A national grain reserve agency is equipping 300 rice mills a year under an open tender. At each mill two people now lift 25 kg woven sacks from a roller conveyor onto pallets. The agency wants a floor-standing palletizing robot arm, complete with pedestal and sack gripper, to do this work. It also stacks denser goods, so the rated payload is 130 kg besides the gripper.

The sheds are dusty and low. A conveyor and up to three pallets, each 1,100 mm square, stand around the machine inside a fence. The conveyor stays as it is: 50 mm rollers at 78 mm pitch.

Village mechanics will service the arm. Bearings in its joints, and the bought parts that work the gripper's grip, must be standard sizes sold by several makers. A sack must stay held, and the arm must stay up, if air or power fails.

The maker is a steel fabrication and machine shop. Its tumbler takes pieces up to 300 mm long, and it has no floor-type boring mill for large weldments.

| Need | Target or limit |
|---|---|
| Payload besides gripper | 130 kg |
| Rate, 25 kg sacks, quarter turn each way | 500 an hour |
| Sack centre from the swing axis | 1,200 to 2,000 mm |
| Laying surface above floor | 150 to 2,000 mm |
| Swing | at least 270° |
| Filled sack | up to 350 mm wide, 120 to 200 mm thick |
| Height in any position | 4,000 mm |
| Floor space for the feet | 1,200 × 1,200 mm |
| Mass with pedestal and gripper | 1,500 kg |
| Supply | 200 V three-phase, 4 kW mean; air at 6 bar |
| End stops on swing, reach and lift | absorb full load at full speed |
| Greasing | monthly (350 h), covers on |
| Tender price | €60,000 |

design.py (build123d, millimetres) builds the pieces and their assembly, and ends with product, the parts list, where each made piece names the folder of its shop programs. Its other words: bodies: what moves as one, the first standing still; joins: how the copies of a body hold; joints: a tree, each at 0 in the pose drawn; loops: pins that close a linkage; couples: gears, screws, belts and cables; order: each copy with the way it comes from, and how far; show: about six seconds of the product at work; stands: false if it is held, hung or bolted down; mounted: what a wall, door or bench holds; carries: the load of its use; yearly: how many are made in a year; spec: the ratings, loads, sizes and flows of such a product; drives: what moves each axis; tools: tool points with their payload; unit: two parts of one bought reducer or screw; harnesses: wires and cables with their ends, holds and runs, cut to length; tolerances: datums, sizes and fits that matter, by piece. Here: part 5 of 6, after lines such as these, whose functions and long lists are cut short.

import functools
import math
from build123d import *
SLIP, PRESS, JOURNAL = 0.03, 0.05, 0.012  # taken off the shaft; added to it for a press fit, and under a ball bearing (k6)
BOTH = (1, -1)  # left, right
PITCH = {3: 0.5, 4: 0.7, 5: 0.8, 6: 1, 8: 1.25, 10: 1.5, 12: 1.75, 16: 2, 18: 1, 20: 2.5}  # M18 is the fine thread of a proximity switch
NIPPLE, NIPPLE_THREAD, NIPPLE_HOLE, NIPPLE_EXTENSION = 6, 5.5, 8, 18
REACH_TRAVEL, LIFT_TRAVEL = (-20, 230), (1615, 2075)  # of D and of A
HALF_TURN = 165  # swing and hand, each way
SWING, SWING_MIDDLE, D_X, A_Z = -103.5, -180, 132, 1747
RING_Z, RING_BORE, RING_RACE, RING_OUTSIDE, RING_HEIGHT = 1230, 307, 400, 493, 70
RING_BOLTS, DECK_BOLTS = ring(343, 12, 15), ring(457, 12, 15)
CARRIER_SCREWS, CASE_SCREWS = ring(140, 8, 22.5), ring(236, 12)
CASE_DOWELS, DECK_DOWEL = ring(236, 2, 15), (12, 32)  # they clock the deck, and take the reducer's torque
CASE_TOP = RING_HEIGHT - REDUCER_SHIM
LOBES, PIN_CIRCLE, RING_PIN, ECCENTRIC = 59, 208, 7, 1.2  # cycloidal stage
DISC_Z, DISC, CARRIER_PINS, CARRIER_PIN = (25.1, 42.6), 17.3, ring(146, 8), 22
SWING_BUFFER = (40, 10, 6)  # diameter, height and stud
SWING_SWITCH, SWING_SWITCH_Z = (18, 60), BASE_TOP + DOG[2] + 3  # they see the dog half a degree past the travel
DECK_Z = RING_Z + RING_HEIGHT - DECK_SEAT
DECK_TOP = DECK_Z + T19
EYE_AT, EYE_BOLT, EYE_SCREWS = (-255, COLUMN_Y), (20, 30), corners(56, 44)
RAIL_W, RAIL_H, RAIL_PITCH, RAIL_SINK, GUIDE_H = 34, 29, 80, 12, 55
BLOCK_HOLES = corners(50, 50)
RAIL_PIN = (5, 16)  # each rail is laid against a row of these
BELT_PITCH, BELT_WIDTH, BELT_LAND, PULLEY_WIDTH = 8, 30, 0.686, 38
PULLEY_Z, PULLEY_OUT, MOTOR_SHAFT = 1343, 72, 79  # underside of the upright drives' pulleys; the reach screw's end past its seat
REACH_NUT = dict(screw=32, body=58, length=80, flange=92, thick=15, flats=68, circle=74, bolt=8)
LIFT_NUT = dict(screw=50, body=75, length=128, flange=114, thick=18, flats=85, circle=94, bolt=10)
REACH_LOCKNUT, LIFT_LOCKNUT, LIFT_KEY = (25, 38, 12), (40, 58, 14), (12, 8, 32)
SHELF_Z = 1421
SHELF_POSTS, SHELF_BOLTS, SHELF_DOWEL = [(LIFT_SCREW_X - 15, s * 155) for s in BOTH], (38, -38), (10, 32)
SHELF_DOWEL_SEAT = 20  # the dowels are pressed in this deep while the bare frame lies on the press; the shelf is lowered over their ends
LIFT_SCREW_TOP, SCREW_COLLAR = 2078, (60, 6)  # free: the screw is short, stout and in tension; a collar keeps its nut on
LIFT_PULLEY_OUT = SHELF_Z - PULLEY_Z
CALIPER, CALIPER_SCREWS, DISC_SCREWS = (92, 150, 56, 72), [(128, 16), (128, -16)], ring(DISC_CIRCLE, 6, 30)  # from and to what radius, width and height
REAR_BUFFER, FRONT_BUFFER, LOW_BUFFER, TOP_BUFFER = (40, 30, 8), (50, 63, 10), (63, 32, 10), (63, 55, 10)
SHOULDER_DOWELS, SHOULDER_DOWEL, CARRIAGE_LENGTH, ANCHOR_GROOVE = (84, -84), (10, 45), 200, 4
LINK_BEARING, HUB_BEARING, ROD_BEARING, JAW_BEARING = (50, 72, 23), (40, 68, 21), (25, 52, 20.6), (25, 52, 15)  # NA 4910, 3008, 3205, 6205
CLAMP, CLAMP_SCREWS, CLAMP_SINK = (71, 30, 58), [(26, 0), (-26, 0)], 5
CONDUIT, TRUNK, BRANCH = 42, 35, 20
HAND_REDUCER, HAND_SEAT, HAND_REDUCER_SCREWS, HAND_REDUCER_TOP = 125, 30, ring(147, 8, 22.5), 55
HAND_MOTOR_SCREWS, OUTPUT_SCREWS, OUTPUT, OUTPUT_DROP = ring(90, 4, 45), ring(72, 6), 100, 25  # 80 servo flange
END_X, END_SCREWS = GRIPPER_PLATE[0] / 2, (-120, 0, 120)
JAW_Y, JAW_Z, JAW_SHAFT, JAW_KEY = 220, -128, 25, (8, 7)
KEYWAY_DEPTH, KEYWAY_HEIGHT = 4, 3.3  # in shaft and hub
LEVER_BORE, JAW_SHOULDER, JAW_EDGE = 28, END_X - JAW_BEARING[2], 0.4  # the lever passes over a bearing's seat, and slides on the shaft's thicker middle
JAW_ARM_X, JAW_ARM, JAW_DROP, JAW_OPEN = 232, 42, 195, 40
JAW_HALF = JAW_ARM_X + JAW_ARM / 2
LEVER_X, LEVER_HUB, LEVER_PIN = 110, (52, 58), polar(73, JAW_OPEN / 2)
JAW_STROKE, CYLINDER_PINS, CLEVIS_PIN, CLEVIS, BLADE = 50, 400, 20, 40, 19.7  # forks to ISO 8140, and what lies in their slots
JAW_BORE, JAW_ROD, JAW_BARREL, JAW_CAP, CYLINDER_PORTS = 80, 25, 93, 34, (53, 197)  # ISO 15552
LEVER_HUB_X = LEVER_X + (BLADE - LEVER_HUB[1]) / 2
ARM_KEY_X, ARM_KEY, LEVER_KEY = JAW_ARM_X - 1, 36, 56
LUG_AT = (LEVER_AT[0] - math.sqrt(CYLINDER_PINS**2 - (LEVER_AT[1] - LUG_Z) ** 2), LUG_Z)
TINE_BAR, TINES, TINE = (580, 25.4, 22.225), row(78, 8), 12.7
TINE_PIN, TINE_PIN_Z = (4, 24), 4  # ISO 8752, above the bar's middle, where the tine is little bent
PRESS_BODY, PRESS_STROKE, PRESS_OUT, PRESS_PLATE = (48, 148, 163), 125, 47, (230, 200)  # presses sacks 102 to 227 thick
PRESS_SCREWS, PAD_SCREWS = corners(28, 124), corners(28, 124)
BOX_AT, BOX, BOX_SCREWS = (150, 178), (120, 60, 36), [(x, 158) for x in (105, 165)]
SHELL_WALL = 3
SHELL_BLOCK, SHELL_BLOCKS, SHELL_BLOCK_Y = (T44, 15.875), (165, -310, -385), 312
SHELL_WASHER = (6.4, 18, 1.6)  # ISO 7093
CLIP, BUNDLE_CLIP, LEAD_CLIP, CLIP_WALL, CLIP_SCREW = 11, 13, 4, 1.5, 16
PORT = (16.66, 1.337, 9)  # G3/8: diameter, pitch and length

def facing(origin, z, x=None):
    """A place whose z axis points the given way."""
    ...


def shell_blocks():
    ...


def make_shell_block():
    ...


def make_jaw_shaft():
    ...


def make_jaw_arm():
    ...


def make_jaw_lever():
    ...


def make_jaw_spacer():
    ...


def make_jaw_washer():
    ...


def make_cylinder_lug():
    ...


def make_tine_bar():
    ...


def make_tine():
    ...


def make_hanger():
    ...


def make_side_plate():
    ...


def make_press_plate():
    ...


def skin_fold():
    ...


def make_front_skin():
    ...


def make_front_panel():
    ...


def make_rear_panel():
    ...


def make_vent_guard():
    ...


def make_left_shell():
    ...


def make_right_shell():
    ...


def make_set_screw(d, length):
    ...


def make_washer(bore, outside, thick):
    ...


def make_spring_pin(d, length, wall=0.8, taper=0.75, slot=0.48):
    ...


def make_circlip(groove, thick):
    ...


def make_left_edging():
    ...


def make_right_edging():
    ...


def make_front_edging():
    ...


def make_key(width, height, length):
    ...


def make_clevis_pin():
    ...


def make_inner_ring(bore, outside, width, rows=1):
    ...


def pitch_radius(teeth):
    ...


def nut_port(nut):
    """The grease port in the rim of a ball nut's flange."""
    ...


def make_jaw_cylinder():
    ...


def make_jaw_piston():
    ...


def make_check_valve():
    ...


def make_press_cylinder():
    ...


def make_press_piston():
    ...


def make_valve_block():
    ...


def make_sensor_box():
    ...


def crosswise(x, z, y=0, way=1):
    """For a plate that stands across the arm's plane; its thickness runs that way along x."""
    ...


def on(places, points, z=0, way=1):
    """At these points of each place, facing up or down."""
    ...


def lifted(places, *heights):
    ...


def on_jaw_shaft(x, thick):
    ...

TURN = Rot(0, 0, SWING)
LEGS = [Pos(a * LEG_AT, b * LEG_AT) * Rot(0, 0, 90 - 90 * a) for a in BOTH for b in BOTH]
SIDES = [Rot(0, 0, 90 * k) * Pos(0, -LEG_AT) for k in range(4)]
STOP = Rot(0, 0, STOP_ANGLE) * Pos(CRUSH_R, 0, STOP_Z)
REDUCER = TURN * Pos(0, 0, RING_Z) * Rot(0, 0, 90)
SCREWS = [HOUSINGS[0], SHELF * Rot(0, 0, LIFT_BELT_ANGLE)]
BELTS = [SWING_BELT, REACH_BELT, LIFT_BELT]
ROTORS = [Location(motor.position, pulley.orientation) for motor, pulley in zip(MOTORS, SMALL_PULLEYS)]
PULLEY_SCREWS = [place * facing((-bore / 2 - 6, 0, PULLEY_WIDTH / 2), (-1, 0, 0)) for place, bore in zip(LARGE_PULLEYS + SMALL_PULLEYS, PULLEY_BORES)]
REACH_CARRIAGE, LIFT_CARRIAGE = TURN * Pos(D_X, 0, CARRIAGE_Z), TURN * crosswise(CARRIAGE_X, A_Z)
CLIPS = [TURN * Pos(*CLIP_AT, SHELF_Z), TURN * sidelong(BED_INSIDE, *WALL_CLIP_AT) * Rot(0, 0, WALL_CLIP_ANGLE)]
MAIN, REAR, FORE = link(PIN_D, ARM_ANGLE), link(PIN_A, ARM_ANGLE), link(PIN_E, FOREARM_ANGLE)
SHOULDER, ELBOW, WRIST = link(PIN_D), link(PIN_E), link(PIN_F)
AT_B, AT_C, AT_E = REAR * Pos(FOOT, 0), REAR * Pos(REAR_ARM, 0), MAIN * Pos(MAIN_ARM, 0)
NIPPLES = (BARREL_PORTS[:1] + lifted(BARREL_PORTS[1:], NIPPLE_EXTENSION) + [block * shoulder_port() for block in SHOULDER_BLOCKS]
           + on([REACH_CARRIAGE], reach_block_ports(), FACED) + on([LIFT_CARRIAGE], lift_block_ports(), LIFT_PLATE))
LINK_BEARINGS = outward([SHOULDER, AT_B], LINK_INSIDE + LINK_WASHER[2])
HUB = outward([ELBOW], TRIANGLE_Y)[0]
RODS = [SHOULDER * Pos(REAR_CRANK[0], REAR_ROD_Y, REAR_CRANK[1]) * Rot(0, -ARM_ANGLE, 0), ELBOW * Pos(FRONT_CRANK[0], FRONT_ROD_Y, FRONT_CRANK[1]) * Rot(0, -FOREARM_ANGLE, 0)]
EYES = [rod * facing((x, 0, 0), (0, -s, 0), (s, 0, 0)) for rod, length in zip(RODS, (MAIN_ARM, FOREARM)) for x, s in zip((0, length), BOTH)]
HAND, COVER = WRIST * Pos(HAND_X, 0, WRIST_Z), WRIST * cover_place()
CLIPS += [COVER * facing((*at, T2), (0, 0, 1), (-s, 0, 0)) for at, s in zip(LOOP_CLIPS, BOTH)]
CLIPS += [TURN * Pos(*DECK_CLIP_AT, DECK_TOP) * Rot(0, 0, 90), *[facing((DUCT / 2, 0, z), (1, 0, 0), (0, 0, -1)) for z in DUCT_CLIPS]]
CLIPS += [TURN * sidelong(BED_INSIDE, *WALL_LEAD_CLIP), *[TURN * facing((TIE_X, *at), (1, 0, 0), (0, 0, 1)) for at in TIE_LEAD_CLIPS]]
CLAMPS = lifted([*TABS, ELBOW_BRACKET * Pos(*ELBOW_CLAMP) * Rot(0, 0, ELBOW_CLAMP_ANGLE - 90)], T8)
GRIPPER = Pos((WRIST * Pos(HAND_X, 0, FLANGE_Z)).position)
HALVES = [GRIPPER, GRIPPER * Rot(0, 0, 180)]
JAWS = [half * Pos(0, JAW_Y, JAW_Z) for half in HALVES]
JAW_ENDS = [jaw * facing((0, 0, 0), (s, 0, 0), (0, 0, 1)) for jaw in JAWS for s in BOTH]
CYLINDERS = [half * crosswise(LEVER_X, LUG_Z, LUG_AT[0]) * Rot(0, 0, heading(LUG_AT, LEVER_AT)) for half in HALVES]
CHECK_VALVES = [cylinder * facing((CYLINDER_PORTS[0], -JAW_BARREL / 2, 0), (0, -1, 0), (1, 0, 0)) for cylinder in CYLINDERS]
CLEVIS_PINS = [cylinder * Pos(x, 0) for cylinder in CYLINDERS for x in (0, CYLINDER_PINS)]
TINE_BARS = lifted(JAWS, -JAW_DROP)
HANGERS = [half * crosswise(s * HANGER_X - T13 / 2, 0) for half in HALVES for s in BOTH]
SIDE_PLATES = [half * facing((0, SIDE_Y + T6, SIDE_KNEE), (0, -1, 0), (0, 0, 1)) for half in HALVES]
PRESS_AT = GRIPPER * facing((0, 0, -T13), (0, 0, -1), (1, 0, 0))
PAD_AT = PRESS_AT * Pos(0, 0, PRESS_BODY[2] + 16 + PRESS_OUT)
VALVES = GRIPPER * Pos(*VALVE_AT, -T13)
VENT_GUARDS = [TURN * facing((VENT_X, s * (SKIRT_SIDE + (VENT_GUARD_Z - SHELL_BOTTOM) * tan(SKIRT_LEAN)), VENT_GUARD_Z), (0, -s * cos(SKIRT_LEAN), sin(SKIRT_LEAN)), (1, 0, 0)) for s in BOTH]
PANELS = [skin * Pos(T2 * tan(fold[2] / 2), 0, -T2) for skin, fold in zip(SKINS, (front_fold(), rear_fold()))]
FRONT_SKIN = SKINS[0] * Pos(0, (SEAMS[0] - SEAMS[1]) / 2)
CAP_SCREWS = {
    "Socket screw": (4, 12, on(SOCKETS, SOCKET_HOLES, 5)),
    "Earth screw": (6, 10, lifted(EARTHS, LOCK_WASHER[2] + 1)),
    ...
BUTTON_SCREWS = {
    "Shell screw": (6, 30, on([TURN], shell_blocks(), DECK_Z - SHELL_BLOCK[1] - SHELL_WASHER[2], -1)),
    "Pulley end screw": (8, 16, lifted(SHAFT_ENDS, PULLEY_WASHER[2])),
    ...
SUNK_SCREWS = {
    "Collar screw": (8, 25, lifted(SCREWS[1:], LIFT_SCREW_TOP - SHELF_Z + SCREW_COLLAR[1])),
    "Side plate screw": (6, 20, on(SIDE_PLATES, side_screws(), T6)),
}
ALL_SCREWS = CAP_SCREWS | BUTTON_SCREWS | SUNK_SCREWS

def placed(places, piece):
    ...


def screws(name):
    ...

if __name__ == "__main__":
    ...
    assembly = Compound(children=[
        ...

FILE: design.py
        *placed(lifted(JAW_ENDS, JAW_SHOULDER), make_inner_ring(*JAW_BEARING)),  # Jaw bearing inner
        *placed(JAW_ENDS[::2], make_jaw_shaft()),  # Jaw shaft
        *placed(on(JAWS, [(s * ARM_KEY_X, 0) for s in BOTH], JAW_SHAFT / 2 - KEYWAY_DEPTH), make_key(*JAW_KEY, ARM_KEY)),  # Jaw key
        *placed(on(JAWS, [(LEVER_HUB_X, 0)], LEVER_BORE / 2 - KEYWAY_DEPTH), make_key(*JAW_KEY, LEVER_KEY)),  # Lever key
        *placed(lifted(JAW_ENDS, END_X), make_jaw_spacer()),  # Jaw spacer
        *placed([jaw * on_jaw_shaft(s * JAW_ARM_X, JAW_ARM) for jaw in JAWS for s in BOTH], make_jaw_arm()),  # Jaw arm
        *placed(lifted(JAW_ENDS, JAW_HALF), make_jaw_washer()),  # Jaw washer
        *placed([jaw * on_jaw_shaft(LEVER_X, BLADE) for jaw in JAWS], make_jaw_lever()),  # Jaw lever
        *placed(on(JAWS, [(LEVER_HUB_X, 0)], (SLIP - LEVER_BORE) / 2 - 12, -1), make_set_screw(6, 12)),  # Lever set screw
        *placed(TINE_BARS, make_tine_bar()),  # Tine bar
        *placed([bar * crosswise(x, 0) for bar in TINE_BARS for x in TINES], make_tine()),  # Tine
        *placed([bar * facing((x, TINE_PIN[1] / 2, TINE_PIN_Z), (0, 1, 0), (1, 0, 0)) for bar in TINE_BARS for x in TINES], make_spring_pin(*TINE_PIN)),  # Tine pin
        *placed([half * Pos(0, *LUG_AT) * on_jaw_shaft(LEVER_X, BLADE) for half in HALVES], make_cylinder_lug()),  # Cylinder lug
        *placed(CYLINDERS, make_jaw_cylinder()),  # Jaw cylinder
        *placed(CYLINDERS, make_jaw_piston()),  # Jaw piston
        *placed(CHECK_VALVES, make_check_valve()),  # Check valve
        *placed(CLEVIS_PINS, make_clevis_pin()),  # Clevis pin
        *placed(lifted(CLEVIS_PINS, -CLEVIS / 2 - 1.25), make_circlip(19, 1.2)),  # Clevis circlip
        *placed(HANGERS, make_hanger()),  # Hanger
        *placed(SIDE_PLATES, make_side_plate()),  # Side plate
        PRESS_AT * make_press_cylinder(),  # Press cylinder-1
        PRESS_AT * Pos(0, 0, PRESS_OUT) * make_press_piston(),  # Press piston-1
        PAD_AT * make_press_plate(),  # Press plate-1
        VALVES * make_valve_block(),  # Valve block-1
        GRIPPER * Pos(*BOX_AT) * make_sensor_box(),  # Sack sensor-1
        TURN * make_left_shell(),  # Left shell-1
        TURN * make_right_shell(),  # Right shell-1
        *placed(lifted(VENT_GUARDS, SHELL_WALL), make_vent_guard()),  # Vent guard
        *placed([TURN * Pos(x, y, DECK_Z - SHELL_BLOCK[1] / 2) * Rot(0, 0, math.copysign(90, y)) for x, y in shell_blocks()], make_shell_block()),  # Shell block
        *placed(on([TURN], shell_blocks(), DECK_Z - SHELL_BLOCK[1], -1), make_washer(*SHELL_WASHER)),  # Shell washer
        TURN * make_left_edging(),  # Left edging-1
        TURN * make_right_edging(),  # Right edging-1
        FRONT_SKIN * Pos(skin_fold()[0], 0) * make_front_edging(),  # Front edging-1
        FRONT_SKIN * make_front_skin(),  # Front skin-1
        PANELS[0] * make_front_panel(),  # Front panel-1
        PANELS[1] * make_rear_panel(),  # Rear panel-1
        *screws("Socket screw"),  # Socket screw
        *screws("Earth screw"),  # Earth screw
        *screws("Regulator screw"),  # Regulator screw
        *screws("Ring bolt"),  # Ring bolt
        *screws("Carrier screw"),  # Carrier screw
        *screws("Shear screw"),  # Shear screw
        *screws("Deck bolt"),  # Deck bolt
        *screws("Case screw"),  # Case screw
        *screws("Bed rail screw"),  # Bed rail screw
        *screws("Tower rail screw"),  # Tower rail screw
        *screws("Eye plate screw"),  # Eye plate screw
        *screws("Post bolt"),  # Post bolt
        *screws("Tension screw"),  # Tension screw
        *screws("Motor screw"),  # Motor screw
        *screws("Shelf bolt"),  # Shelf bolt
        *screws("Housing screw"),  # Housing screw
        *screws("Reach tail screw"),  # Reach tail screw
        *screws("Disc screw"),  # Disc screw
        *screws("Caliper screw"),  # Caliper screw
        *screws("Pulley end screw"),  # Pulley end screw
        *screws("Box screw"),  # Box screw
        *screws("Column screw"),  # Column screw
        *screws("Rear panel screw"),  # Rear panel screw
        *screws("Switch screw"),  # Switch screw
        *screws("Monitor screw"),  # Monitor screw
        *screws("Board screw"),  # Board screw
        *screws("Clip screw"),  # Clip screw
        *screws("Clamp screw"),  # Clamp screw
        *screws("Reach block screw"),  # Reach block screw
        *screws("Bracket screw"),  # Bracket screw
        *screws("Reach nut screw"),  # Reach nut screw
        *screws("Shoulder screw"),  # Shoulder screw
        *screws("Anchor screw"),  # Anchor screw
        *screws("Lift block screw"),  # Lift block screw
        *screws("Lift bracket screw"),  # Lift bracket screw
        *screws("Lift nut screw"),  # Lift nut screw
        *screws("Pivot screw"),  # Pivot screw
        *screws("Shoulder cap screw"),  # Shoulder cap screw
        *screws("Trunnion screw"),  # Trunnion screw
        *screws("Hub cover screw"),  # Hub cover screw
        *screws("Rod pin screw"),  # Rod pin screw
        *screws("Wrist cap screw"),  # Wrist cap screw
        *screws("Hand reducer screw"),  # Hand reducer screw
        *screws("Hand motor screw"),  # Hand motor screw
        *screws("Tie bar screw"),  # Tie bar screw
        *screws("Flange screw"),  # Flange screw
        *screws("Gripper screw"),  # Gripper screw
        *screws("End plate screw"),  # End plate screw
        *screws("Lug screw"),  # Lug screw
        *screws("Press screw"),  # Press screw
        *screws("Valve screw"),  # Valve screw
        *screws("Sensor screw"),  # Sensor screw
        *screws("Hanger screw"),  # Hanger screw
        *screws("Jaw end screw"),  # Jaw end screw
        *screws("Tine bar screw"),  # Tine bar screw
        *screws("Shell screw"),  # Shell screw
        *screws("Panel screw"),  # Panel screw
        *screws("Cover screw"),  # Cover screw
        *screws("Seam screw"),  # Seam screw
        *screws("Pad screw"),  # Pad screw
        *screws("Collar screw"),  # Collar screw
        *screws("Side plate screw"),  # Side plate screw
    ])


# ---- The product


def n(name, *numbers):
    """Copies of a piece by number; all of them for a set of screws, else the first."""
    every = range(1, len(ALL_SCREWS.get(name, (0, 0, [0]))[2]) + 1)
    return [f"{name}-{k}" for k in numbers or every]


def upto(name, last, first=1):
    return n(name, *range(first, last + 1))


def each(*names):
    return [copy for name in names for copy in n(name)]


def point(place, *xyz):
    return [round(v, 3) for v in (place * Pos(*xyz)).position]


def way(place, x=0, y=0, z=0):
    return [round(v, 6) for v in (place * Pos(x, y, z)).position - place.position]


def thread(d, start, end, male=False, pitch=None):
    return {"male": male, "d": d, "pitch": pitch or PITCH[d], "from": list(start), "to": list(end)}


def tapped(d, points, top, bottom):
    return [thread(d, (x, y, top), (x, y, bottom)) for x, y in points]


def port_thread(nut):
    return [thread(NIPPLE, point(nut_port(nut)), point(nut_port(nut), 0, 0, -NIPPLE_HOLE))]


def made(material, finish, *names):
    return {name: {"folder": name.lower().replace(" ", "_"), "material": material, "finish": finish} for name in names}


def bought(name, grams, finish="ground steel", material="steel", **more):
    return {"bought": name, "material": material, "finish": finish, "grams": grams, **more}


def bearing(piece, name, grams, rings=(("outer", 0.5), ("inner", 0.5))):
    return {f"{piece} {part}": bought(name, round(share * grams), material="bearing steel 100Cr6") for part, share in rings}


def servo(axis, name, grams):
    return {f"{axis} motor": bought(name, 0.75 * grams, "black paint"), f"{axis} rotor": bought(name, 0.25 * grams)}


def buffer(d, height, stud):
    grams = round(d * d * (height + 26) / 1000)
    return bought(f"urethane rubber buffer {d} x {height} between steel discs, M{stud} stud", grams, "black rubber", "rubber", threads=[thread(stud, (0, 0, 0), (0, 0, -2 * stud), True)])


def locknut(bore, outside, thick, grams):
    return bought(f"self-locking slotted bearing nut M{bore} x 1.5, {outside} across", grams, "blackened steel", threads=[thread(bore, (0, 0, 0), (0, 0, thick), pitch=1.5)])


STEEL, ALUMINIUM = "mild steel S235", "aluminium 6061-T6"
CREAM, BLUE, NAVY, RED = "#e4d9bc paint", "#1f3a8c paint", "#252f70 paint", "#a3242a paint"
SWING_REDUCER = "hollow-shaft cycloidal reducer 59:1, 260 across, 1500 N m rated, 3700 N m peak, sealed"
WRIST_REDUCER = "cycloidal reducer 59:1 with crossed roller bearing and lip seal, 125 pilot, 170 N m rated"
SLEWING_RING = "sealed four-point slewing ring bearing 307 x 493 x 70"
REACH_SET, LIFT_SET = "ball screw and nut 32 x 20, ends machined, 30 kN", "ball screw and nut 50 x 16, ends machined, 95 kN"
JAW_CYLINDER = "ISO air cylinder 80 x 50 with rear and rod clevis, flow control and reed switch, 3016 N at 6 bar"
PRESS_CYLINDER = "guided air cylinder 32 x 125, 483 N at 6 bar"
TAPER_RINGS = (("cup", 0.36), ("cone", 0.64))
NIPPLE_STUD = [thread(NIPPLE, (0, 0, 0), (0, 0, -NIPPLE_THREAD), True)]
REACH_NUT_SEAT = [thread(25, (0, 0, -34), (0, 0, -18), True, 1.5)]
LIFT_NUT_SEAT = [thread(40, (0, 0, -LIFT_PULLEY_OUT - LIFT_LOCKNUT[2] - 1), (0, 0, 2 - LIFT_PULLEY_OUT), True, 1.5)]

PIECES = {
    **made(STEEL, NAVY, "Top plate", "Leg", "Leg sleeve", "Beam", "Low rail", "Gusset", "Foot plate", "Foot wing", "Connector plate", "Cable post"),
    **made(STEEL, BLUE, "Base plate", "Base hub", "Deck", "Motor post", "Shelf post", "Bed wall", "Bed bar", "Front wall", "Cross plate", "Column", "Column cap", "Tower bar", "Tower brace",
           "Tie plate", "Buffer lug", "Reach carriage", "Reach nut bracket", "Shoulder block", "Crush tube", "Switch dog", "Triangle rib", "Hub cover",
           "Rod anchor", "Lift carriage", "Lift lug", "Lift nut bracket", "Link spacer", "Triangle", "Triangle hub", "Trunnion washer", "Rear rod", "Front rod", "Rod eye"),
    **made(STEEL, CREAM, "Main arm tube", "Rear arm tube", "Tube lid", "Mitre lid", "Main cheek", "Foot cheek", "Head cheek", "Elbow bracket", "Short link", "Forearm side",
           "Forearm back", "Forearm belly", "Pivot boss", "Wrist boss", "Wrist cover", "Front panel", "Rear panel", "Front stud", "Rear stud"),  # the boss at A is painted blue with its carriage
    **made(STEEL, "#b4b6b4 paint", "Clamp tab"),  # each is painted with what it is welded to
    **made(STEEL, "#8c8c8a paint", "Cable duct"),
    **made(STEEL, "zinc steel", "Tension plate", "Lift motor plate", "Pulley washer", "Hub spacer", "Jaw spacer", "Jaw washer", "Cylinder lug", "Wing shim", "Monitor pad", "Screw collar"),
    **made("structural steel S355", BLUE, "Eye plate", "Screw shelf", "Stop block", "Stop lug", "Crush cap"),
    **made("structural steel S355", "zinc steel", "Jaw lever"),
    **made("steel C45", "blackened steel", "Bearing housing", "Bearing cover", "Thrust housing", "Thrust cover", "Reach tail housing", "Shoulder sleeve", "Rod pin", "Brake disc",
           "Cheek ring", "Wrist ring", "Link ring"),
    **made("steel C45", "ground steel", "Shoulder ring", "Reducer shim", "Cone spacer", "Wrist spacer"),
    **made("steel C45", BLUE, "Pivot cap", "Sliding cap", "Link cap", "Shoulder cap", "Wrist cap", "Wrist sliding cap", "Elbow trunnion"),
    **made("steel C45", RED, "Jaw shaft"),
    **made("alloy steel 42CrMo4", "ground steel", "Pivot shaft", "Shoulder shaft", "Wrist shaft"),
    **made("alloy steel 42CrMo4", BLUE, "Rod pin washer"),
    **made("aluminium A356", CREAM, "Wrist body"),
    **made(ALUMINIUM, CREAM, "Tool flange"),

    **made(ALUMINIUM, "#3558b8 paint", "Tie bar"),
    **made(ALUMINIUM, RED, "Gripper plate", "Jaw arm", "Tine bar"),
    **made(ALUMINIUM, "anodised aluminium", "End plate", "Hanger", "Side plate"),
    **made(ALUMINIUM, "dark grey paint", "Press plate", "Vent guard"),
    **made("stainless steel 304", "stainless steel", "Tine"),
    **made("ABS", "#e4d9bc plastic", "Left shell", "Right shell", "Front skin", "Column stud", "Shell block"),
    **made("acetal (POM)", "white plastic", "Cable tube"),
    **made("FR4", "green", "Junction board"),
    **{name: {"bought": f"ISO4762 M{d}x{length}"} for name, (d, length, _) in CAP_SCREWS.items()},
    **{name: {"bought": f"ISO7380 M{d}x{length}"} for name, (d, length, _) in BUTTON_SCREWS.items()},
    **{name: {"bought": f"ISO10642 M{d}x{length}"} for name, (d, length, _) in SUNK_SCREWS.items()},
    "Wing bolt": {"bought": "ISO4017 M16x200"}, "Wing nut": {"bought": "ISO4032 M16"}, "Base bolt": {"bought": "ISO4017 M20x50"},
    "Base dowel": {"bought": "ISO2338 16x40"}, "Flange dowel": {"bought": "ISO2338 10x24"}, "Tension washer": {"bought": "ISO7089 M10"}, "Eye washer": {"bought": "ISO7089 M20"},
    "Clip nut": {"bought": "ISO4032 M6"}, "Disc nut": {"bought": "ISO4032 M8"}, "Rod stud": {"bought": "ROD M16x60"}, "Rod nut": {"bought": "ISO4035 M16"},
    "Pulley set screw": {"bought": "ISO4026 M6x6"}, "Lever set screw": {"bought": "ISO4026 M6x12"},
    **{name: {"bought": "ISO2338 {}x{}".format(*size)} for name, size in (("Deck dowel", DECK_DOWEL), ("Shelf dowel", SHELF_DOWEL), ("Shoulder dowel", SHOULDER_DOWEL), ("Rail pin", RAIL_PIN))},
    **{f"{side} edging": bought(f"rubber edging, U section, EPDM, cut to {length}", length / 20, "black rubber", "rubber EPDM") for side, length in (("Left", 1480), ("Right", 1480), ("Front", 208))},
    "Link washer": bought("hardened thrust washer AS 5070, 50 x 70 x 1", 14, material="spring steel"),
    "Lift key": bought("parallel key DIN6885 A 12 x 8 x 32", 22),
    "Grease nipple": bought("grease nipple M6, DIN 71412 A, straight", 3.1, "zinc steel", threads=NIPPLE_STUD),
    "Angled nipple": bought("grease nipple M6, DIN 71412 C, 90 deg", 8, "zinc steel", threads=NIPPLE_STUD),
    "Nipple extension": bought(f"grease nipple extension M6 x {NIPPLE_EXTENSION}, male and female", 8, "zinc steel",
                               threads=NIPPLE_STUD + tapped(NIPPLE, [(0, 0)], NIPPLE_EXTENSION, NIPPLE_EXTENSION - NIPPLE_HOLE)),
    "Tine pin": bought("slotted spring pin ISO 8752 4 x 24, heavy duty, 11.24 kN", 1.4, "blackened steel", "spring steel"),
    "Earth lock washer": bought("serrated lock washer DIN6798 A M6, 6.4 x 11 x 0.7", 0.35, "zinc steel", "spring steel"),
    "Shell washer": bought("large washer ISO7093 M6, 6.4 x 18 x 1.6", 2.8, "zinc steel"),
    "Tail circlip": bought("external circlip DIN471 20", 1.3, "blackened steel", "spring steel", flexible=True),
    "Rod circlip": bought("external circlip DIN471 25", 1.9, "blackened steel", "spring steel", flexible=True),
    "Clevis circlip": bought("external circlip DIN471 20", 1.3, "blackened steel", "spring steel", flexible=True),
    "Clevis pin": bought("headed clevis pin 20 x 44 with circlip groove", 125, "zinc steel"),
    "Jaw key": bought(f"parallel key DIN6885 A 8 x 7 x {ARM_KEY}", 15), "Lever key": bought(f"parallel key DIN6885 A 8 x 7 x {LEVER_KEY}", 24),
    "Locknut": locknut(*REACH_LOCKNUT, 55), "Lift locknut": locknut(*LIFT_LOCKNUT, 145),
    "Eye bolt": bought("eye bolt DIN580 M20, 1200 kg, steel C15E, zinc-plated", 419, "zinc steel", threads=[thread(EYE_BOLT[0], (0, 0, -EYE_BOLT[1]), (0, 0, 0), True)]),
    "Standoff": bought("hexagon standoff M3 x 10, male and female", 2, "brass", "brass", threads=[thread(3, (0, 0, -6), (0, 0, 0), True), thread(3, (0, 0, 10), (0, 0, 3))]),
    "Swing buffer": buffer(*SWING_BUFFER), "Slide buffer": buffer(*REAR_BUFFER), "Long buffer": buffer(*FRONT_BUFFER), "Low buffer": buffer(*LOW_BUFFER), "Top buffer": buffer(*TOP_BUFFER),
    "Lift brake": bought("spring-applied caliper brake, released by 24 V 20 W, 80 N m on a 210 disc", 1600, "dark grey paint", threads=tapped(8, CALIPER_SCREWS, 0, -18)),
    "Slewing inner ring": bought(SLEWING_RING, 23000),
    "Slewing outer ring": bought(SLEWING_RING, 27000, threads=tapped(16, DECK_BOLTS, RING_HEIGHT, RING_HEIGHT - 32)),
    "Swing reducer case": bought(SWING_REDUCER, 14000, "grey paint", threads=tapped(12, CASE_SCREWS, CASE_TOP, CASE_TOP - 24)),
    "Swing reducer carrier": bought(SWING_REDUCER, 4500, threads=tapped(12, CARRIER_SCREWS, 0, 22)),
    "Swing reducer input": bought(SWING_REDUCER, 2400), "Lower cycloid disc": bought(SWING_REDUCER, 2200), "Upper cycloid disc": bought(SWING_REDUCER, 2200),
    "Hand reducer case": bought(WRIST_REDUCER, 2600, "dark grey paint", threads=tapped(6, HAND_MOTOR_SCREWS, HAND_REDUCER_TOP, HAND_REDUCER_TOP - 14)),
    "Hand reducer output": bought(WRIST_REDUCER, 2000, threads=tapped(8, OUTPUT_SCREWS, -OUTPUT_DROP, 16 - OUTPUT_DROP)),
    "Hand reducer input": bought(WRIST_REDUCER, 900),
    **servo("Swing", "AC servo motor 200 V 3 kW 14.3 N m, 180 flange, 24 V brake, absolute encoder", 25000),
    **servo("Reach", "AC servo motor 200 V 2 kW 9.5 N m, 180 flange, 24 V brake, absolute encoder", 19000),
    **servo("Lift", "AC servo motor 200 V 3.5 kW 16.7 N m, 180 flange, 24 V brake 44 N m, absolute encoder", 27000),
    **servo("Hand", "AC servo motor 200 V 750 W 2.4 N m, 80 flange, 24 V brake, absolute encoder", 3800),
    "Reducer pulley": bought("timing pulley HTD 8M, 60 teeth, 30 mm belt, bore 75, keyway", 3700, "blackened steel"),
    "Reach pulley": bought("timing pulley HTD 8M, 60 teeth, 30 mm belt, bore 20, keyway", 1700, "aluminium", "aluminium"),
    "Lift pulley": bought("timing pulley HTD 8M, 64 teeth, 30 mm belt, with hub, bore 40, keyway, six bolt holes", 5500, "blackened steel"),
    "Swing motor pulley": bought("timing pulley HTD 8M, 30 teeth, 30 mm belt, bore 35, keyway", 950, "blackened steel"),
    "Motor pulley": bought("timing pulley HTD 8M, 24 teeth, 30 mm belt, bore 35, keyway", 480, "blackened steel"),
    **{f"{axis} belt": bought(f"timing belt round-tooth 8 mm, 30 wide, endless, {BELT_PITCH * belt[2]} long, {belt[2]} teeth", 1.15 * belt[2], "black rubber", "rubber", flexible=True)
       for axis, belt in zip(("Swing", "Reach", "Lift"), BELTS)},
    "Reach ball screw": bought(REACH_SET, 2500, threads=REACH_NUT_SEAT), "Reach ball nut": bought(REACH_SET, 1400, "grey steel", threads=port_thread(REACH_NUT)),
    "Lift ball screw": bought(LIFT_SET, 9900, threads=LIFT_NUT_SEAT + tapped(8, [(0, 0)], LIFT_SCREW_TOP - SHELF_Z, LIFT_SCREW_TOP - SHELF_Z - 20)),
    "Lift ball nut": bought(LIFT_SET, 2900, "grey steel", threads=port_thread(LIFT_NUT)),
    "Reach rail": bought("profile rail 35, 530 long", 3345), "Lift rail": bought("profile rail 35, 760 long", 4790),
    **{f"{axis} block": bought("profile rail carriage 35, standard, top grease port, 49.5 kN", 1450, threads=tapped(8, BLOCK_HOLES, GUIDE_H, GUIDE_H - 12)) for axis in ("Reach", "Lift")},
    **bearing("Fixed bearing", "angular contact ball screw bearing 25TAC62, 25 x 62 x 15, sealed", 250),
    **bearing("Thrust bearing", "two-row axial angular contact ball bearing ZKLN 4090, 40 x 90 x 46, preloaded, sealed, 89 kN", 950),
    **bearing("Tail bearing", "ball bearing 6204-2RS C3, 20 x 47 x 14", 106),
    **bearing("Link bearing", "needle roller bearing NA4910-2RS C3 with inner ring, 50 x 72 x 23, 69 kN static", 300),
    **bearing("Hub bearing", "two-row angular contact ball bearing 3008-2RS C3, 40 x 68 x 21, 21 kN static", 250),
    **bearing("Rod bearing", "two-row angular contact ball bearing 3205-2RS C3, 25 x 52 x 20.6, 15 kN static", 180),
    **bearing("Jaw bearing", "ball bearing 6205-2RS C3, 25 x 52 x 15", 128),
    **bearing("Pivot bearing", "taper roller bearing 32010, 50 x 80 x 20", 380, TAPER_RINGS),
    **bearing("Wrist bearing", "taper roller bearing 32006, 30 x 55 x 17", 170, TAPER_RINGS),
    "Pivot seal": bought("radial shaft seal 60 x 80 x 8, NBR", 30, "black rubber", "rubber NBR"),
    "Wrist seal": bought("radial shaft seal 40 x 55 x 7, NBR", 14, "black rubber", "rubber NBR"),
    **{f"{name} clamp": bought(f"hose clamp DIN 3015 group 5, with insert for bore {bore}", 70, "light grey plastic", "PP") for name, bore in (("Trunk", TRUNK), ("Branch", BRANCH), ("Conduit", CONDUIT))},
    **{f"{name} clip": bought(f"nylon P-clip {bore}", 2, "black plastic", "PA6") for name, bore in (("Cable", CLIP), ("Bundle", BUNDLE_CLIP), ("Lead", LEAD_CLIP))},
    "Base socket": bought("heavy-duty socket in a closed surface housing with screen-clamping gland, size 16 B, modular insert 500 V, IP65", 520, "grey paint", "aluminium"),
    "Arm junction box": bought("die-cast junction box, IP65, wired through: M17 and two M12 sockets and an air coupling on each side", 650, "grey paint", "aluminium"),
    "Air regulator": bought("air filter regulator G1/4 with gauge and bracket", 350, "light grey paint", "aluminium"),
    "Overtravel switch": bought("flat inductive proximity switch 24 V PNP, normally closed, 5 mm, with lead", 45, "yellow plastic", "ABS"),
    "Belt monitor": bought("flat inductive proximity switch 24 V PNP, normally closed, 5 mm, with lead", 45, "yellow plastic", "ABS"),
    "Swing switch": bought("inductive proximity switch M18 x 1, flush, 24 V PNP, normally closed, 5 mm, with lead", 60, "nickel", "brass",
                           threads=[thread(SWING_SWITCH[0], (0, 0, 0), (0, 0, DECK_TOP - SWING_SWITCH_Z), True)]),
    "Jaw cylinder": bought(JAW_CYLINDER, 2900, "anodised aluminium", "aluminium",
                           threads=[thread(PORT[0], *[(CYLINDER_PORTS[0], depth - JAW_BARREL / 2, 0) for depth in (0, PORT[2] + 3)], pitch=PORT[1])]),
    "Jaw piston": bought(JAW_CYLINDER, 1600, "chrome"),
    "Check valve": bought("pilot-operated check valve G3/8 with flow control", 110, "nickel", "brass", threads=[thread(PORT[0], (0, 0, 0), (0, 0, -PORT[2]), True, PORT[1])]),
    "Press cylinder": bought(PRESS_CYLINDER, 2200, "anodised aluminium", "aluminium", threads=tapped(6, PRESS_SCREWS, 0, 14)),
    "Press piston": bought(PRESS_CYLINDER, 1020, "chrome", threads=tapped(6, PAD_SCREWS, PRESS_BODY[2] + 16, PRESS_BODY[2] + 4)),
    "Valve block": bought("valve terminal, three 5/2 double solenoid valves 24 V 1 W, with sensor inputs, and a non-return valve and pressure switch in its supply", 1000, "light grey paint", "aluminium"),
    "Sack sensor": bought("laser distance sensor 24 V, 50 to 500 mm, in its case", 250, "light grey plastic", "ABS"),
}
for name, teeth, bore in (("Reducer pulley", 60, 75), ("Reach pulley", 60, 20), ("Lift pulley", 64, 40), ("Swing motor pulley", 30, 35), ("Motor pulley", 24, 35)):
    PIECES[name]["threads"] = [thread(6, (-bore / 2, 0, PULLEY_WIDTH / 2), (4 - pitch_radius(teeth), 0, PULLEY_WIDTH / 2))]
PIECES["Swing rotor"]["threads"] = PIECES["Lift rotor"]["threads"] = tapped(8, [(0, 0)], -MOTOR_SHAFT, 16 - MOTOR_SHAFT)

UP, DOWN = [0, 0, 1], [0, 0, -1]
AHEAD, BEHIND, LEFT, RIGHT = way(TURN, x=1), way(TURN, x=-1), way(TURN, y=1), way(TURN, y=-1)
CLAMP_COPIES = ["Trunk clamp-1", "Trunk clamp-2", "Branch clamp-1", "Conduit clamp-1", "Conduit clamp-2", "Branch clamp-2", "Conduit clamp-3"]
CLIP_COPIES = [("Bundle clip-1", BUNDLE_CLIP), ("Bundle clip-2", BUNDLE_CLIP), ("Cable clip-1", CLIP), ("Bundle clip-3", BUNDLE_CLIP), ("Lead clip-1", LEAD_CLIP),
               ("Cable clip-2", CLIP), ("Cable clip-3", CLIP), *[(copy, LEAD_CLIP) for copy in upto("Lead clip", 4, 2)]]


def pair(name, k):
    """The left and right copy at the k-th pivot."""
    return n(name, 2 * k - 1, 2 * k)


def clamp_set(k):
    return [CLAMP_COPIES[k - 1], *pair("Clamp screw", k)]


def jaw_copies(k):
    return (n("Jaw shaft", k) + n("Jaw lever", k) + n("Lever set screw", k) + n("Tine bar", k) + n("Lever key", k) + upto("Tine", 8 * k, 8 * k - 7)
            + upto("Tine pin", 8 * k, 8 * k - 7) + [c for name in ("Jaw bearing inner", "Jaw key", "Jaw spacer", "Jaw arm", "Jaw washer", "Jaw end screw", "Tine bar screw") for c in pair(name, k)])


def rod_copies(k):
    return [copy for name in ("Rod eye", "Rod stud", "Rod bearing outer") for copy in pair(name, k)] + upto("Rod nut", 4 * k, 4 * k - 3)


def rod_pins(*numbers):
    return [copy for name in ("Rod pin", "Rod pin washer", "Rod pin screw", "Rod bearing inner", "Rod circlip") for copy in n(name, *numbers)]


BODIES = {
    "base": each("Top plate"),
    "frame": each("Deck", "Stop lug", "Front wall", "Cross plate", "Tie plate", "Slewing outer ring", "Swing reducer case", "Reducer shim", "Deck bolt", "Case screw", "Bed rail screw",
                  "Tower rail screw", "Eye plate screw", "Post bolt", "Tension screw", "Motor screw", "Shelf bolt", "Housing screw", "Reach tail screw", "Caliper screw", "Box screw",
                  "Switch screw", "Board screw", "Shell screw", "Column screw", "Panel screw", "Rear panel screw", "Swing motor", "Reach motor", "Lift motor", "Lift motor plate",
                  "Swing belt", "Reach belt", "Lift belt", "Screw shelf", "Bearing housing", "Bearing cover", "Thrust housing", "Thrust cover", "Thrust bearing outer", "Lift brake",
                  "Reach tail housing", "Tail bearing outer", "Belt monitor", "Monitor pad", "Monitor screw", "Junction board", "Arm junction box",
                  "Left shell", "Right shell", "Front panel", "Front skin", "Rear panel", "Left edging", "Right edging", "Front edging", "Seam screw")
    + [copy for name in ("Bed wall", "Bed bar", "Buffer lug", "Column", "Column cap", "Tower bar", "Tower brace", "Eye plate", "Eye washer", "Eye bolt", "Reach rail", "Lift rail", "Tension plate",
                         "Deck dowel", "Shelf post", "Shelf dowel", "Fixed bearing outer", "Slide buffer", "Long buffer", "Low buffer", "Top buffer", "Swing switch", "Vent guard", "Bundle clip")
       for copy in upto(name, 2)]
    + [copy for name in ("Column stud", "Front stud", "Rear stud", "Overtravel switch", "Standoff", "Lead clip") for copy in upto(name, 4)]
    + upto("Motor post", 8) + upto("Tension washer", 12) + upto("Rail pin", 12) + upto("Shell block", 6) + upto("Shell washer", 6) + n("Clip screw", 1, 2, 5, 8, 9, 10)
    + n("Earth screw", 2) + n("Earth lock washer", 2) + n("Clamp tab", 2, 3) + clamp_set(2) + clamp_set(3),
    "swing input": each("Swing reducer input", "Reducer pulley", "Pulley set screw"),
    "lower disc": each("Lower cycloid disc"),
    "upper disc": each("Upper cycloid disc"),
    "swing rotor": each("Swing rotor", "Swing motor pulley", "Pulley washer") + n("Pulley end screw", 1) + n("Pulley set screw", 4),
    "reach rotor": each("Reach rotor", "Motor pulley") + n("Pulley set screw", 5),
    "lift rotor": each("Lift rotor") + n("Motor pulley", 2) + n("Pulley washer", 2) + n("Pulley end screw", 2) + n("Pulley set screw", 6),
    "reach screw": each("Reach ball screw", "Reach pulley", "Locknut", "Tail bearing inner", "Tail circlip") + upto("Fixed bearing inner", 2) + n("Pulley set screw", 2),
    "lift screw": each("Lift ball screw", "Lift pulley", "Lift key", "Lift locknut", "Thrust bearing inner", "Brake disc", "Disc screw", "Screw collar", "Collar screw")
    + upto("Disc nut", 6) + n("Pulley set screw", 3),
    "reach carriage": each("Reach carriage", "Reach nut bracket", "Reach ball nut", "Rod anchor", "Reach block screw", "Bracket screw", "Reach nut screw", "Shoulder screw", "Anchor screw")
    + upto("Reach block", 4) + upto("Shoulder block", 2) + upto("Shoulder dowel", 4) + pair("Pivot bearing cup", 4) + upto("Pivot seal", 10, 7) + rod_pins(1)
    + upto("Grease nipple", 10, 5) + n("Angled nipple", 1),
    "lift carriage": each("Lift carriage", "Lift nut bracket", "Lift ball nut", "Pivot boss", "Lift block screw", "Lift bracket screw", "Lift nut screw")
    + upto("Lift block", 4) + upto("Lift lug", 2) + pair("Pivot bearing cup", 1) + pair("Pivot seal", 1) + n("Grease nipple", 1, 11, 12, 13, 14) + n("Angled nipple", 2),
    "main arm": each("Main arm tube", "Tube lid", "Mitre lid", "Elbow bracket", "Shoulder shaft", "Shoulder cap screw", "Link spacer", "Elbow trunnion", "Hub spacer", "Trunnion washer", "Trunnion screw")
    + upto("Main cheek", 4) + [copy for name in ("Shoulder sleeve", "Shoulder ring", "Shoulder cap", "Link bearing inner", "Hub bearing inner") for copy in upto(name, 2)]
    + upto("Pivot bearing cone", 8, 5) + n("Pivot shaft", 4) + n("Cone spacer", 3) + n("Cheek ring", 3) + n("Sliding cap", 3) + n("Pivot screw", 6) + upto("Link washer", 4)
    + n("Clamp tab", 4) + clamp_set(4) + clamp_set(7),
    "rear arm": each("Rear arm tube", "Link cap", "Link ring") + upto("Foot cheek", 2) + upto("Head cheek", 2) + n("Tube lid", 2) + n("Mitre lid", 2) + upto("Pivot shaft", 3) + upto("Pivot cap", 3)
    + [copy for name in ("Cone spacer", "Cheek ring", "Sliding cap") for copy in upto(name, 2)] + n("Pivot screw", 1, 2, 3, 4, 5, 7) + upto("Link washer", 8, 5)
    + upto("Pivot bearing cone", 4) + pair("Link bearing inner", 2) + n("Link spacer", 2),
    "left link": n("Short link", 1) + n("Link bearing outer", 1, 3),
    "right link": n("Short link", 2) + n("Link bearing outer", 2, 4),
    "forearm": each("Forearm back", "Forearm belly", "Wrist boss") + upto("Forearm side", 2) + n("Pivot boss", 2, 3) + upto("Pivot bearing cup", 6, 3) + upto("Pivot seal", 6, 3)
    + upto("Wrist bearing cup", 2) + upto("Wrist seal", 2) + upto("Nipple extension", 3) + upto("Grease nipple", 4, 2),
    "triangle": each("Triangle", "Triangle hub", "Hub cover", "Hub cover screw") + upto("Triangle rib", 2) + upto("Hub bearing outer", 2) + rod_pins(2, 3),
    "rear rod": each("Rear rod") + rod_copies(1),
    "front rod": each("Front rod") + rod_copies(2) + n("Clamp tab", 5) + clamp_set(5),
    "wrist": each("Wrist body", "Wrist shaft", "Wrist cap screw", "Wrist cover", "Cover screw", "Tie bar", "Tie bar screw", "Hand reducer case", "Hand reducer screw", "Hand motor",
                  "Hand motor screw", "Wrist cap", "Wrist sliding cap", "Wrist ring", "Wrist spacer") + upto("Wrist bearing cone", 2) + rod_pins(4) + n("Clamp tab", 6) + clamp_set(6)
    + ["Cable clip-1", "Bundle clip-3"] + pair("Clip screw", 2) + upto("Clip nut", 2),
    "hand rotor": each("Hand rotor", "Hand reducer input"),
    "hand": each("Tool flange", "Hand reducer output", "Flange screw", "Flange dowel", "Gripper plate", "Gripper screw", "End plate screw", "Lug screw", "Press cylinder", "Press screw",
                 "Valve block", "Valve screw", "Sack sensor", "Sensor screw", "Hanger screw", "Side plate screw")
    + upto("End plate", 2) + upto("Cylinder lug", 2) + upto("Side plate", 2) + upto("Hanger", 4) + upto("Jaw bearing outer", 4),
    "press": each("Press piston", "Press plate", "Pad screw"),
}
JAW_NAMES = {1: "far", 2: "near"}
for k, side in JAW_NAMES.items():
    BODIES |= {f"{side} jaw": jaw_copies(k), f"{side} cylinder": n("Jaw cylinder", k) + n("Check valve", k) + n("Clevis pin", 2 * k - 1) + n("Clevis circlip", 2 * k - 1),
               f"{side} piston": n("Jaw piston", k) + n("Clevis pin", 2 * k) + n("Clevis circlip", 2 * k)}


def join(how, copy, others):
    return [[other, copy, how] for other in others]


def pressed(copies, seats):
    return [[copy, seat_copy, "press"] for copy, seat_copy in zip(copies, seats, strict=True)]


def shell_fittings(k):
    return n("Vent guard", k) + n("Column stud", k, k + 2) + upto("Shell block", 3 * k, 3 * k - 2)


BAY_LEGS = [(4, 2), (2, 1), (1, 3), (3, 4)]
JOINS = [
    *join("weld", "Top plate-1", upto("Leg", 4) + upto("Beam", 4) + each("Cable duct")),
    *[j for k, legs in enumerate(BAY_LEGS, 1) for name in ("Beam", "Low rail") for j in join("weld", f"{name}-{k}", n("Leg", *legs))],
    *[j for k, legs in enumerate(BAY_LEGS, 1) for gusset, leg in zip(pair("Gusset", k), legs) for j in join("weld", gusset, [f"Beam-{k}", f"Leg-{leg}"])],
    *[j for k in range(1, 5) for j in join("weld", f"Foot plate-{k}", pair("Foot wing", k)) + join("weld", f"Leg-{k}", upto("Leg sleeve", 4 * k, 4 * k - 3))],
    *join("weld", "Connector plate-1", n("Low rail", 3) + each("Cable post")), ["Cable post-1", "Low rail-3", "weld"],
    *join("weld", "Base plate-1", upto("Stop block", 2) + each("Switch dog")), *join("weld", "Crush tube-1", upto("Crush cap", 2)),
    *[[f"Clamp tab-{k}", host, "weld"] for k, host in enumerate(("Cable post-1", "Cross plate-1", "Bed wall-2", "Main arm tube-1", "Front rod-1", "Wrist cover-1", "Beam-2"), 1)],
    *join("weld", "Deck-1", each("Stop lug", "Tie plate") + upto("Bed wall", 2) + upto("Column", 2) + upto("Motor post", 8) + upto("Shelf post", 2)),
    *[j for k in (1, 2) for j in join("weld", f"Bed wall-{k}", each("Front wall", "Cross plate") + n("Bed bar", k) + n("Tower brace", k) + n("Buffer lug", k))],
    *[j for k in (1, 2) for j in join("weld", f"Column-{k}", each("Tie plate") + n("Tower bar", k) + n("Tower brace", k) + n("Column cap", k))],
    *join("weld", "Front panel-1", upto("Front stud", 4)), *join("weld", "Rear panel-1", upto("Rear stud", 4)),
    *join("weld", "Lift carriage-1", upto("Lift lug", 2)), *join("weld", "Pivot boss-1", upto("Lift lug", 2)),
    *join("weld", "Main arm tube-1", upto("Main cheek", 4) + each("Tube lid", "Mitre lid")), ["Elbow bracket-1", "Main cheek-4", "weld"],
    *join("weld", "Rear arm tube-1", upto("Foot cheek", 2) + upto("Head cheek", 2) + n("Tube lid", 2) + n("Mitre lid", 2)),
    *[j for side in upto("Forearm side", 2) for j in join("weld", side, each("Forearm back", "Forearm belly", "Wrist boss") + n("Pivot boss", 2, 3))],
    *join("weld", "Triangle-1", each("Triangle hub") + upto("Triangle rib", 2)),
    *[j for k, side in enumerate(("Left", "Right"), 1) for j in join("glue", f"{side} shell-1", shell_fittings(k) + each(f"{side} edging"))],
    *join("glue", "Front skin-1", each("Front panel", "Front edging")),
    ["Cable tube-1", "Base hub-1", "press"], *join("press", "Top plate-1", upto("Base dowel", 2)), ["Flange dowel-1", "Tool flange-1", "press"],
    *join("press", "Swing reducer case-1", upto("Deck dowel", 2)), *pressed(upto("Shelf dowel", 2), upto("Shelf post", 2)),
    *join("press", "Reach carriage-1", upto("Shoulder dowel", 4)), *pressed(upto("Rail pin", 12), [bar for bar in upto("Bed bar", 2) + upto("Tower bar", 2) for _ in range(3)]),
    *[j for k in (1, 2, 3) for j in join("press", f"Pivot boss-{k}", pair("Pivot bearing cup", k) + pair("Pivot seal", k))],
    *[j for k in (1, 2) for j in join("press", f"Shoulder block-{k}", n("Pivot bearing cup", 6 + k) + n("Pivot seal", 6 + k, 8 + k))],
    *join("press", "Wrist boss-1", upto("Wrist bearing cup", 2) + upto("Wrist seal", 2)),
    *pressed(upto("Link bearing outer", 4), n("Short link", 1, 2, 1, 2)),
    *join("press", "Triangle hub-1", upto("Hub bearing outer", 2)),
    *pressed(upto("Rod bearing outer", 4), upto("Rod eye", 4)),
    *pressed(upto("Rod bearing inner", 4), upto("Rod pin", 4)), *pressed(upto("Jaw bearing inner", 4), n("Jaw shaft", 1, 1, 2, 2)),
    *join("press", "Reach ball screw-1", upto("Fixed bearing inner", 2) + each("Tail bearing inner")), ["Thrust bearing inner-1", "Lift ball screw-1", "press"],
    *pressed(upto("Jaw bearing outer", 4), n("End plate", 1, 2, 2, 1)),
    *join("press", "Tine bar-1", upto("Tine pin", 8)), *join("press", "Tine bar-2", upto("Tine pin", 16, 9)), *pressed(upto("Tine pin", 16), upto("Tine", 16)),
]


def hinge(name, on_body, moves, place, axis=LEFT, **more):
    return {"name": name, "type": "hinge", "on": on_body, "moves": moves, "at": point(place), "axis": axis, **more}


def slide(name, on_body, moves, place, axis, travel):
    return {"name": name, "type": "slide", "on": on_body, "moves": moves, "at": point(place), "axis": axis, "range": travel}


JOINTS = [
    hinge("swing", "base", "frame", REDUCER * Pos(0, 0, RING_HEIGHT / 2), UP, range=[SWING_MIDDLE - SWING - HALF_TURN, SWING_MIDDLE - SWING + HALF_TURN]),
    slide("reach", "frame", "reach carriage", REACH_CARRIAGE, AHEAD, [x - D_X for x in REACH_TRAVEL]),
    slide("lift", "frame", "lift carriage", LIFT_CARRIAGE, UP, [z - A_Z for z in LIFT_TRAVEL]),
    hinge("pin D", "reach carriage", "main arm", MAIN), hinge("pin A", "lift carriage", "rear arm", REAR),
    hinge("left link", "main arm", "left link", LINK_BEARINGS[0]), hinge("right link", "main arm", "right link", LINK_BEARINGS[1]),
    hinge("pin E", "main arm", "forearm", ELBOW), hinge("triangle", "main arm", "triangle", HUB), hinge("pin F", "forearm", "wrist", WRIST),
    hinge("rear rod", "reach carriage", "rear rod", EYES[0]), hinge("front rod", "triangle", "front rod", EYES[2]),
    hinge("hand", "wrist", "hand", HAND, UP, range=[-HALF_TURN, HALF_TURN]),
    hinge("swing input", "frame", "swing input", REDUCER * Pos(0, 0, RING_HEIGHT), UP),
    *[hinge(disc, "swing input", disc, REDUCER * Pos(s * ECCENTRIC, 0, z + DISC / 2), UP) for disc, s, z in zip(("lower disc", "upper disc"), BOTH, DISC_Z)],
    hinge("swing rotor", "frame", "swing rotor", ROTORS[0], UP), hinge("reach rotor", "frame", "reach rotor", ROTORS[1], AHEAD), hinge("lift rotor", "frame", "lift rotor", ROTORS[2], UP),
    hinge("reach screw", "frame", "reach screw", SCREWS[0], AHEAD), hinge("lift screw", "frame", "lift screw", SCREWS[1], UP),
    hinge("hand rotor", "wrist", "hand rotor", HAND * Pos(0, 0, HAND_REDUCER_TOP), UP),
    slide("press", "hand", "press", PRESS_AT, DOWN, [-PRESS_OUT, PRESS_STROKE - PRESS_OUT]),
]
LOOPS = [{"between": bodies, "at": point(place), "axis": LEFT} for bodies, place in (
    (["rear arm", "forearm"], AT_C), (["left link", "rear arm"], LINK_BEARINGS[2]), (["right link", "rear arm"], LINK_BEARINGS[3]),
    (["rear rod", "triangle"], EYES[1]), (["front rod", "wrist"], EYES[3]))]
for (k, side), jaw, cylinder in zip(JAW_NAMES.items(), JAWS, CYLINDERS):
    JOINTS += [hinge(f"{side} jaw", "hand", f"{side} jaw", jaw, way(jaw, x=1)), hinge(f"{side} cylinder", "hand", f"{side} cylinder", cylinder, way(jaw, x=1)),
               slide(f"{side} piston", f"{side} cylinder", f"{side} piston", cylinder * Pos(CYLINDER_PINS / 2, 0), way(cylinder, x=1), [-JAW_STROKE, 0])]
    LOOPS.append({"between": [f"{side} piston", f"{side} jaw"], "at": point(cylinder, CYLINDER_PINS, 0), "axis": way(jaw, x=1)})


def put(copies, direction=UP, travel=60):
    return {"put": [copies] if isinstance(copies, str) else copies, "from": direction, "travel": travel}


def led(copies, *moves):
    """A step whose way out is several straight moves, given ahead, left and up."""
    return {"put": [copies] if isinstance(copies, str) else copies, "path": [way(TURN, *move) for move in moves]}


def group(name, first, *steps):
    return {"group": name, "steps": [{"put": [first] if isinstance(first, str) else first}, *steps]}


def driven(name, first=1, last=None):
    """The steps that drive a set of screws, one step for each direction."""
    _, length, places = ALL_SCREWS[name]
    steps = {}
    for k in range(first, (last or len(places)) + 1):
        direction = way(places[k - 1], z=1)
        steps.setdefault(tuple(round(v, 3) for v in direction), put([], direction, length + 2))["put"].append(f"{name}-{k}")
    return list(steps.values())


def singly(*steps):
    """The same steps, one copy at a time."""
    return [step | {"put": [copy]} for step in steps for copy in step["put"]]


def round_corner(steps, *moves):
    """The same steps, whose way out goes on by these moves, given ahead, left and up."""
    return [{"put": step["put"], "path": [[v * step["travel"] for v in step["from"]], *[way(TURN, *move) for move in moves]]} for step in steps]


def from_sides(k, *names, travel=60):
    """The k-th pair of these pieces, from the left and from the right."""
    return [put([f"{name}-{2 * k - 1 + i}" for name in names], side, travel) for i, side in enumerate((LEFT, RIGHT))]


def rings(name, k):
    return [f"{name} bearing outer-{k}", f"{name} bearing inner-{k}"]


def fit_tapers(k, size="Pivot"):
    return from_sides(k, f"{size} bearing cup", f"{size} bearing cone") + from_sides(k, f"{size} seal")


def fill_boss(k, size="Pivot", spacer="Cone spacer", backing="Cheek ring"):
    left, *rest = fit_tapers(k, size)
    return [left, put(f"{spacer}-{k}", RIGHT, 100), *rest, put(f"{backing}-{k}", LEFT, 20)]


def fit_pin(k, right_cap, right_screw):
    return [put(f"Pivot shaft-{k}", LEFT, 170), put(f"Pivot cap-{k}", LEFT), *driven("Pivot screw", k, k), put(right_cap, RIGHT), *driven("Pivot screw", right_screw, right_screw)]


def fit_nipples(*numbers):
    return [put(f"Grease nipple-{k}", way(NIPPLES[k - 1], z=1), 10) for k in numbers]


def fit_rod_pin(k):
    return [put(f"Rod pin-{k}", way(EYES[k - 1], z=1)), put(f"Rod pin washer-{k}", way(EYES[k - 1], z=-1), 20), *driven("Rod pin screw", k, k)]


def fit_clamp(k, *moves):
    sunk = [step | {"travel": step["travel"] + CLAMP_SINK} for step in driven("Clamp screw", 2 * k - 1, 2 * k)]
    return [put(CLAMP_COPIES[k - 1], way(CLAMPS[k - 1], z=1), 20), *round_corner(sunk, *moves)]


def lock_pulley(k):
    return put(f"Pulley set screw-{k}", way(PULLEY_SCREWS[k - 1], z=1), (40, 68, 64, 24, 16, 16)[k - 1])


def fit_belt(axis):
    return {"put": each(f"{axis} belt"), "in_place": "threaded"}  # endless: with the motor slid in, it is lifted over its pulleys' flanges, then tensioned


def fit_upright_motor(axis, k, plate, pulley):
    end = (k + 1) // 2
    return [group(f"{axis} motor unit", plate, put(each(f"{axis} motor", f"{axis} rotor"), UP, 90), *driven("Motor screw", 4 * k - 3, 4 * k), put(pulley, DOWN), lock_pulley(k + 3),
                  put(f"Pulley washer-{end}", DOWN), *driven("Pulley end screw", end, end)),
            put(f"@{axis} motor unit", LEFT if k == 1 else RIGHT, 260), fit_belt(axis),
            *round_corner([put(upto("Tension washer", 4 * k, 4 * k - 3), UP, 10), *driven("Post bolt", 2 * k - 1, 2 * k + 2)], (0, 260 if k == 1 else -260, 0))]


def fit_clip(k):
    return [put(CLIP_COPIES[k - 1][0], way(CLIPS[k - 1], z=1), 40), *driven("Clip screw", k, k)]


def build_rod(k, name):
    steps = []
    for i in (2 * k - 1, 2 * k):
        end = way(EYES[i - 1], x=-1)
        steps += [put(f"Rod stud-{i}", end), put(f"Rod nut-{2 * i}", end), put(f"Rod nut-{2 * i - 1}", end), put(f"Rod eye-{i}", end), put(rings("Rod", i), way(EYES[i - 1], z=1))]
    return group(name.lower(), f"{name}-1", *([put("Clamp tab-5", way(RODS[1], z=1))] if k == 2 else []), *steps)


def finish_jaw(k):
    steps = []
    for i in (2 * k - 1, 2 * k):
        end = way(JAW_ENDS[i - 1], z=1)
        steps += [put(f"Jaw spacer-{i}", end), put(f"Jaw key-{i}", UP, 10), put(f"Jaw arm-{i}", end), put(f"Jaw washer-{i}", end), *driven("Jaw end screw", i, i)]
    return [*steps, group(f"fork {k}", f"Tine bar-{k}", put(upto("Tine", 8 * k, 8 * k - 7), DOWN), put(upto("Tine pin", 8 * k, 8 * k - 7), way(JAWS[k - 1], y=1), 28)),
            {"put": [f"@fork {k}"], "path": [[0, 0, -3], way(JAWS[k - 1], y=200)]}, *driven("Tine bar screw", 2 * k - 1, 2 * k)]


def fit_cylinder(k):
    outside, inside = way(HALVES[k - 1], x=1), way(HALVES[k - 1], x=-1)
    return [put(n("Jaw cylinder", k) + n("Jaw piston", k), DOWN, 120), put(n("Clevis pin", 2 * k - 1), outside, 46), put(n("Clevis circlip", 2 * k - 1), inside, 8),
            put(n("Check valve", k), way(CHECK_VALVES[k - 1], z=1), 20)]


ALONG_ARM, DOWN_ARM = way(MAIN, x=1), way(MAIN, x=-1)
ORDER = [
    # Pedestal
    {"put": each("Top plate")}, put(upto("Leg", 4) + each("Cable duct"), DOWN),
    put(n("Leg sleeve", 1, 2, 3, 4, 9, 10, 11, 12), [0, 1, 0], 160), put(n("Leg sleeve", 5, 6, 7, 8, 13, 14, 15, 16), [0, -1, 0], 160),
    *[put(f"{name}-{k}", way(SIDES[k - 1], y=-1), 200) for name in ("Beam", "Low rail") for k in range(1, 5)], *[put(pair("Gusset", k), way(SIDES[k - 1], y=-1)) for k in range(1, 5)],
    group("connector bracket", "Connector plate-1", put("Cable post-1"), put("Clamp tab-1", [1, 0, 0])), put("@connector bracket", DOWN, 120),
    put("Clamp tab-7", [1, 0, 0]),
    *[step for k in range(1, 5) for step in (
        group(f"foot {k}", f"Foot plate-{k}", put(pair("Foot wing", k))), put(f"@foot {k}", way(LEGS[k - 1], x=1), 200), put(pair("Wing shim", k), way(LEGS[k - 1], x=1), 230),
        *[{"put": upto(name, 4 * k, 4 * k - 3), "path": [way(LEGS[k - 1], y=out), way(LEGS[k - 1], x=250)]} for name, out in (("Wing bolt", 205), ("Wing nut", -30))])],
    put(upto("Base socket", 2), DOWN), *driven("Socket screw"), put("Air regulator-1", [1, 0, 0]), *driven("Regulator screw"),
    put("Earth lock washer-1", DOWN), *driven("Earth screw", 1, 1), *fit_clamp(1, (0, 0, -150)), *fit_clip(6), *fit_clip(7),
    # Base, reducer and slewing ring
    put(upto("Base dowel", 2)),
    group("swing base", "Base plate-1", put(upto("Stop block", 2) + each("Switch dog")), put("Base hub-1"), put("Cable tube-1"),
          put(each("Swing reducer case", "Swing reducer carrier", "Swing reducer input", "Lower cycloid disc", "Upper cycloid disc"), UP, 170), *driven("Carrier screw"),
          put(each("Slewing inner ring", "Slewing outer ring"), UP, 170), *driven("Ring bolt"),
          put(upto("Deck dowel", 2)), put("Reducer shim-1", UP, 100),
          group("crush element", "Crush tube-1", *[put(f"{name}-{k}", way(STOP, y=s), 25) for name in ("Crush cap", "Swing buffer") for k, s in enumerate(BOTH, 1)]),
          put("@crush element"), *driven("Shear screw")),
    put("@swing base"), put(upto("Base bolt", 8)),
    # Turning frame
    group("turning frame", "Deck-1", put("Stop lug-1", DOWN), put(upto("Motor post", 8) + upto("Shelf post", 2)),
          put(upto("Bed wall", 2)), put("Front wall-1", AHEAD), put("Cross plate-1", UP, 260), put(upto("Bed bar", 2)),
          put(upto("Column", 2)), put(upto("Column cap", 2)), put(upto("Tower bar", 2), AHEAD), put("Tie plate-1", BEHIND),
          put("Tower brace-1", LEFT), put(n("Tower brace", 2) + n("Clamp tab", 3), RIGHT), put("Buffer lug-1", RIGHT), put("Buffer lug-2", LEFT), put("Clamp tab-2", AHEAD),
          put(upto("Shelf dowel", 2), UP, SHELF_DOWEL_SEAT + 2)),
    put("@turning frame", UP, 170), *singly(*driven("Deck bolt")),
    *round_corner(driven("Case screw", 1, 6), (-3, -25, 0), (0, 0, 420)), *round_corner(driven("Case screw", 7, 12), (-3, 25, 0), (0, 0, 420)),
    led(upto("Swing switch", 2), (0, 0, 58), (0, 400, 0)), put("Monitor pad-1"), put("Belt monitor-1"), *driven("Monitor screw"),
    *fit_clip(5), put("Arm junction box-1"), *driven("Box screw"),
    # Swing drive
    led("Reducer pulley-1", (0, 0, 42), (160, 0, 0), (0, 0, 380)), lock_pulley(1), put("Earth lock washer-2", AHEAD, 12), *driven("Earth screw", 2),
    *fit_clamp(2), *fit_clamp(3, (0, 0, 200)), *fit_upright_motor("Swing", 1, "Tension plate-1", "Swing motor pulley-1"),
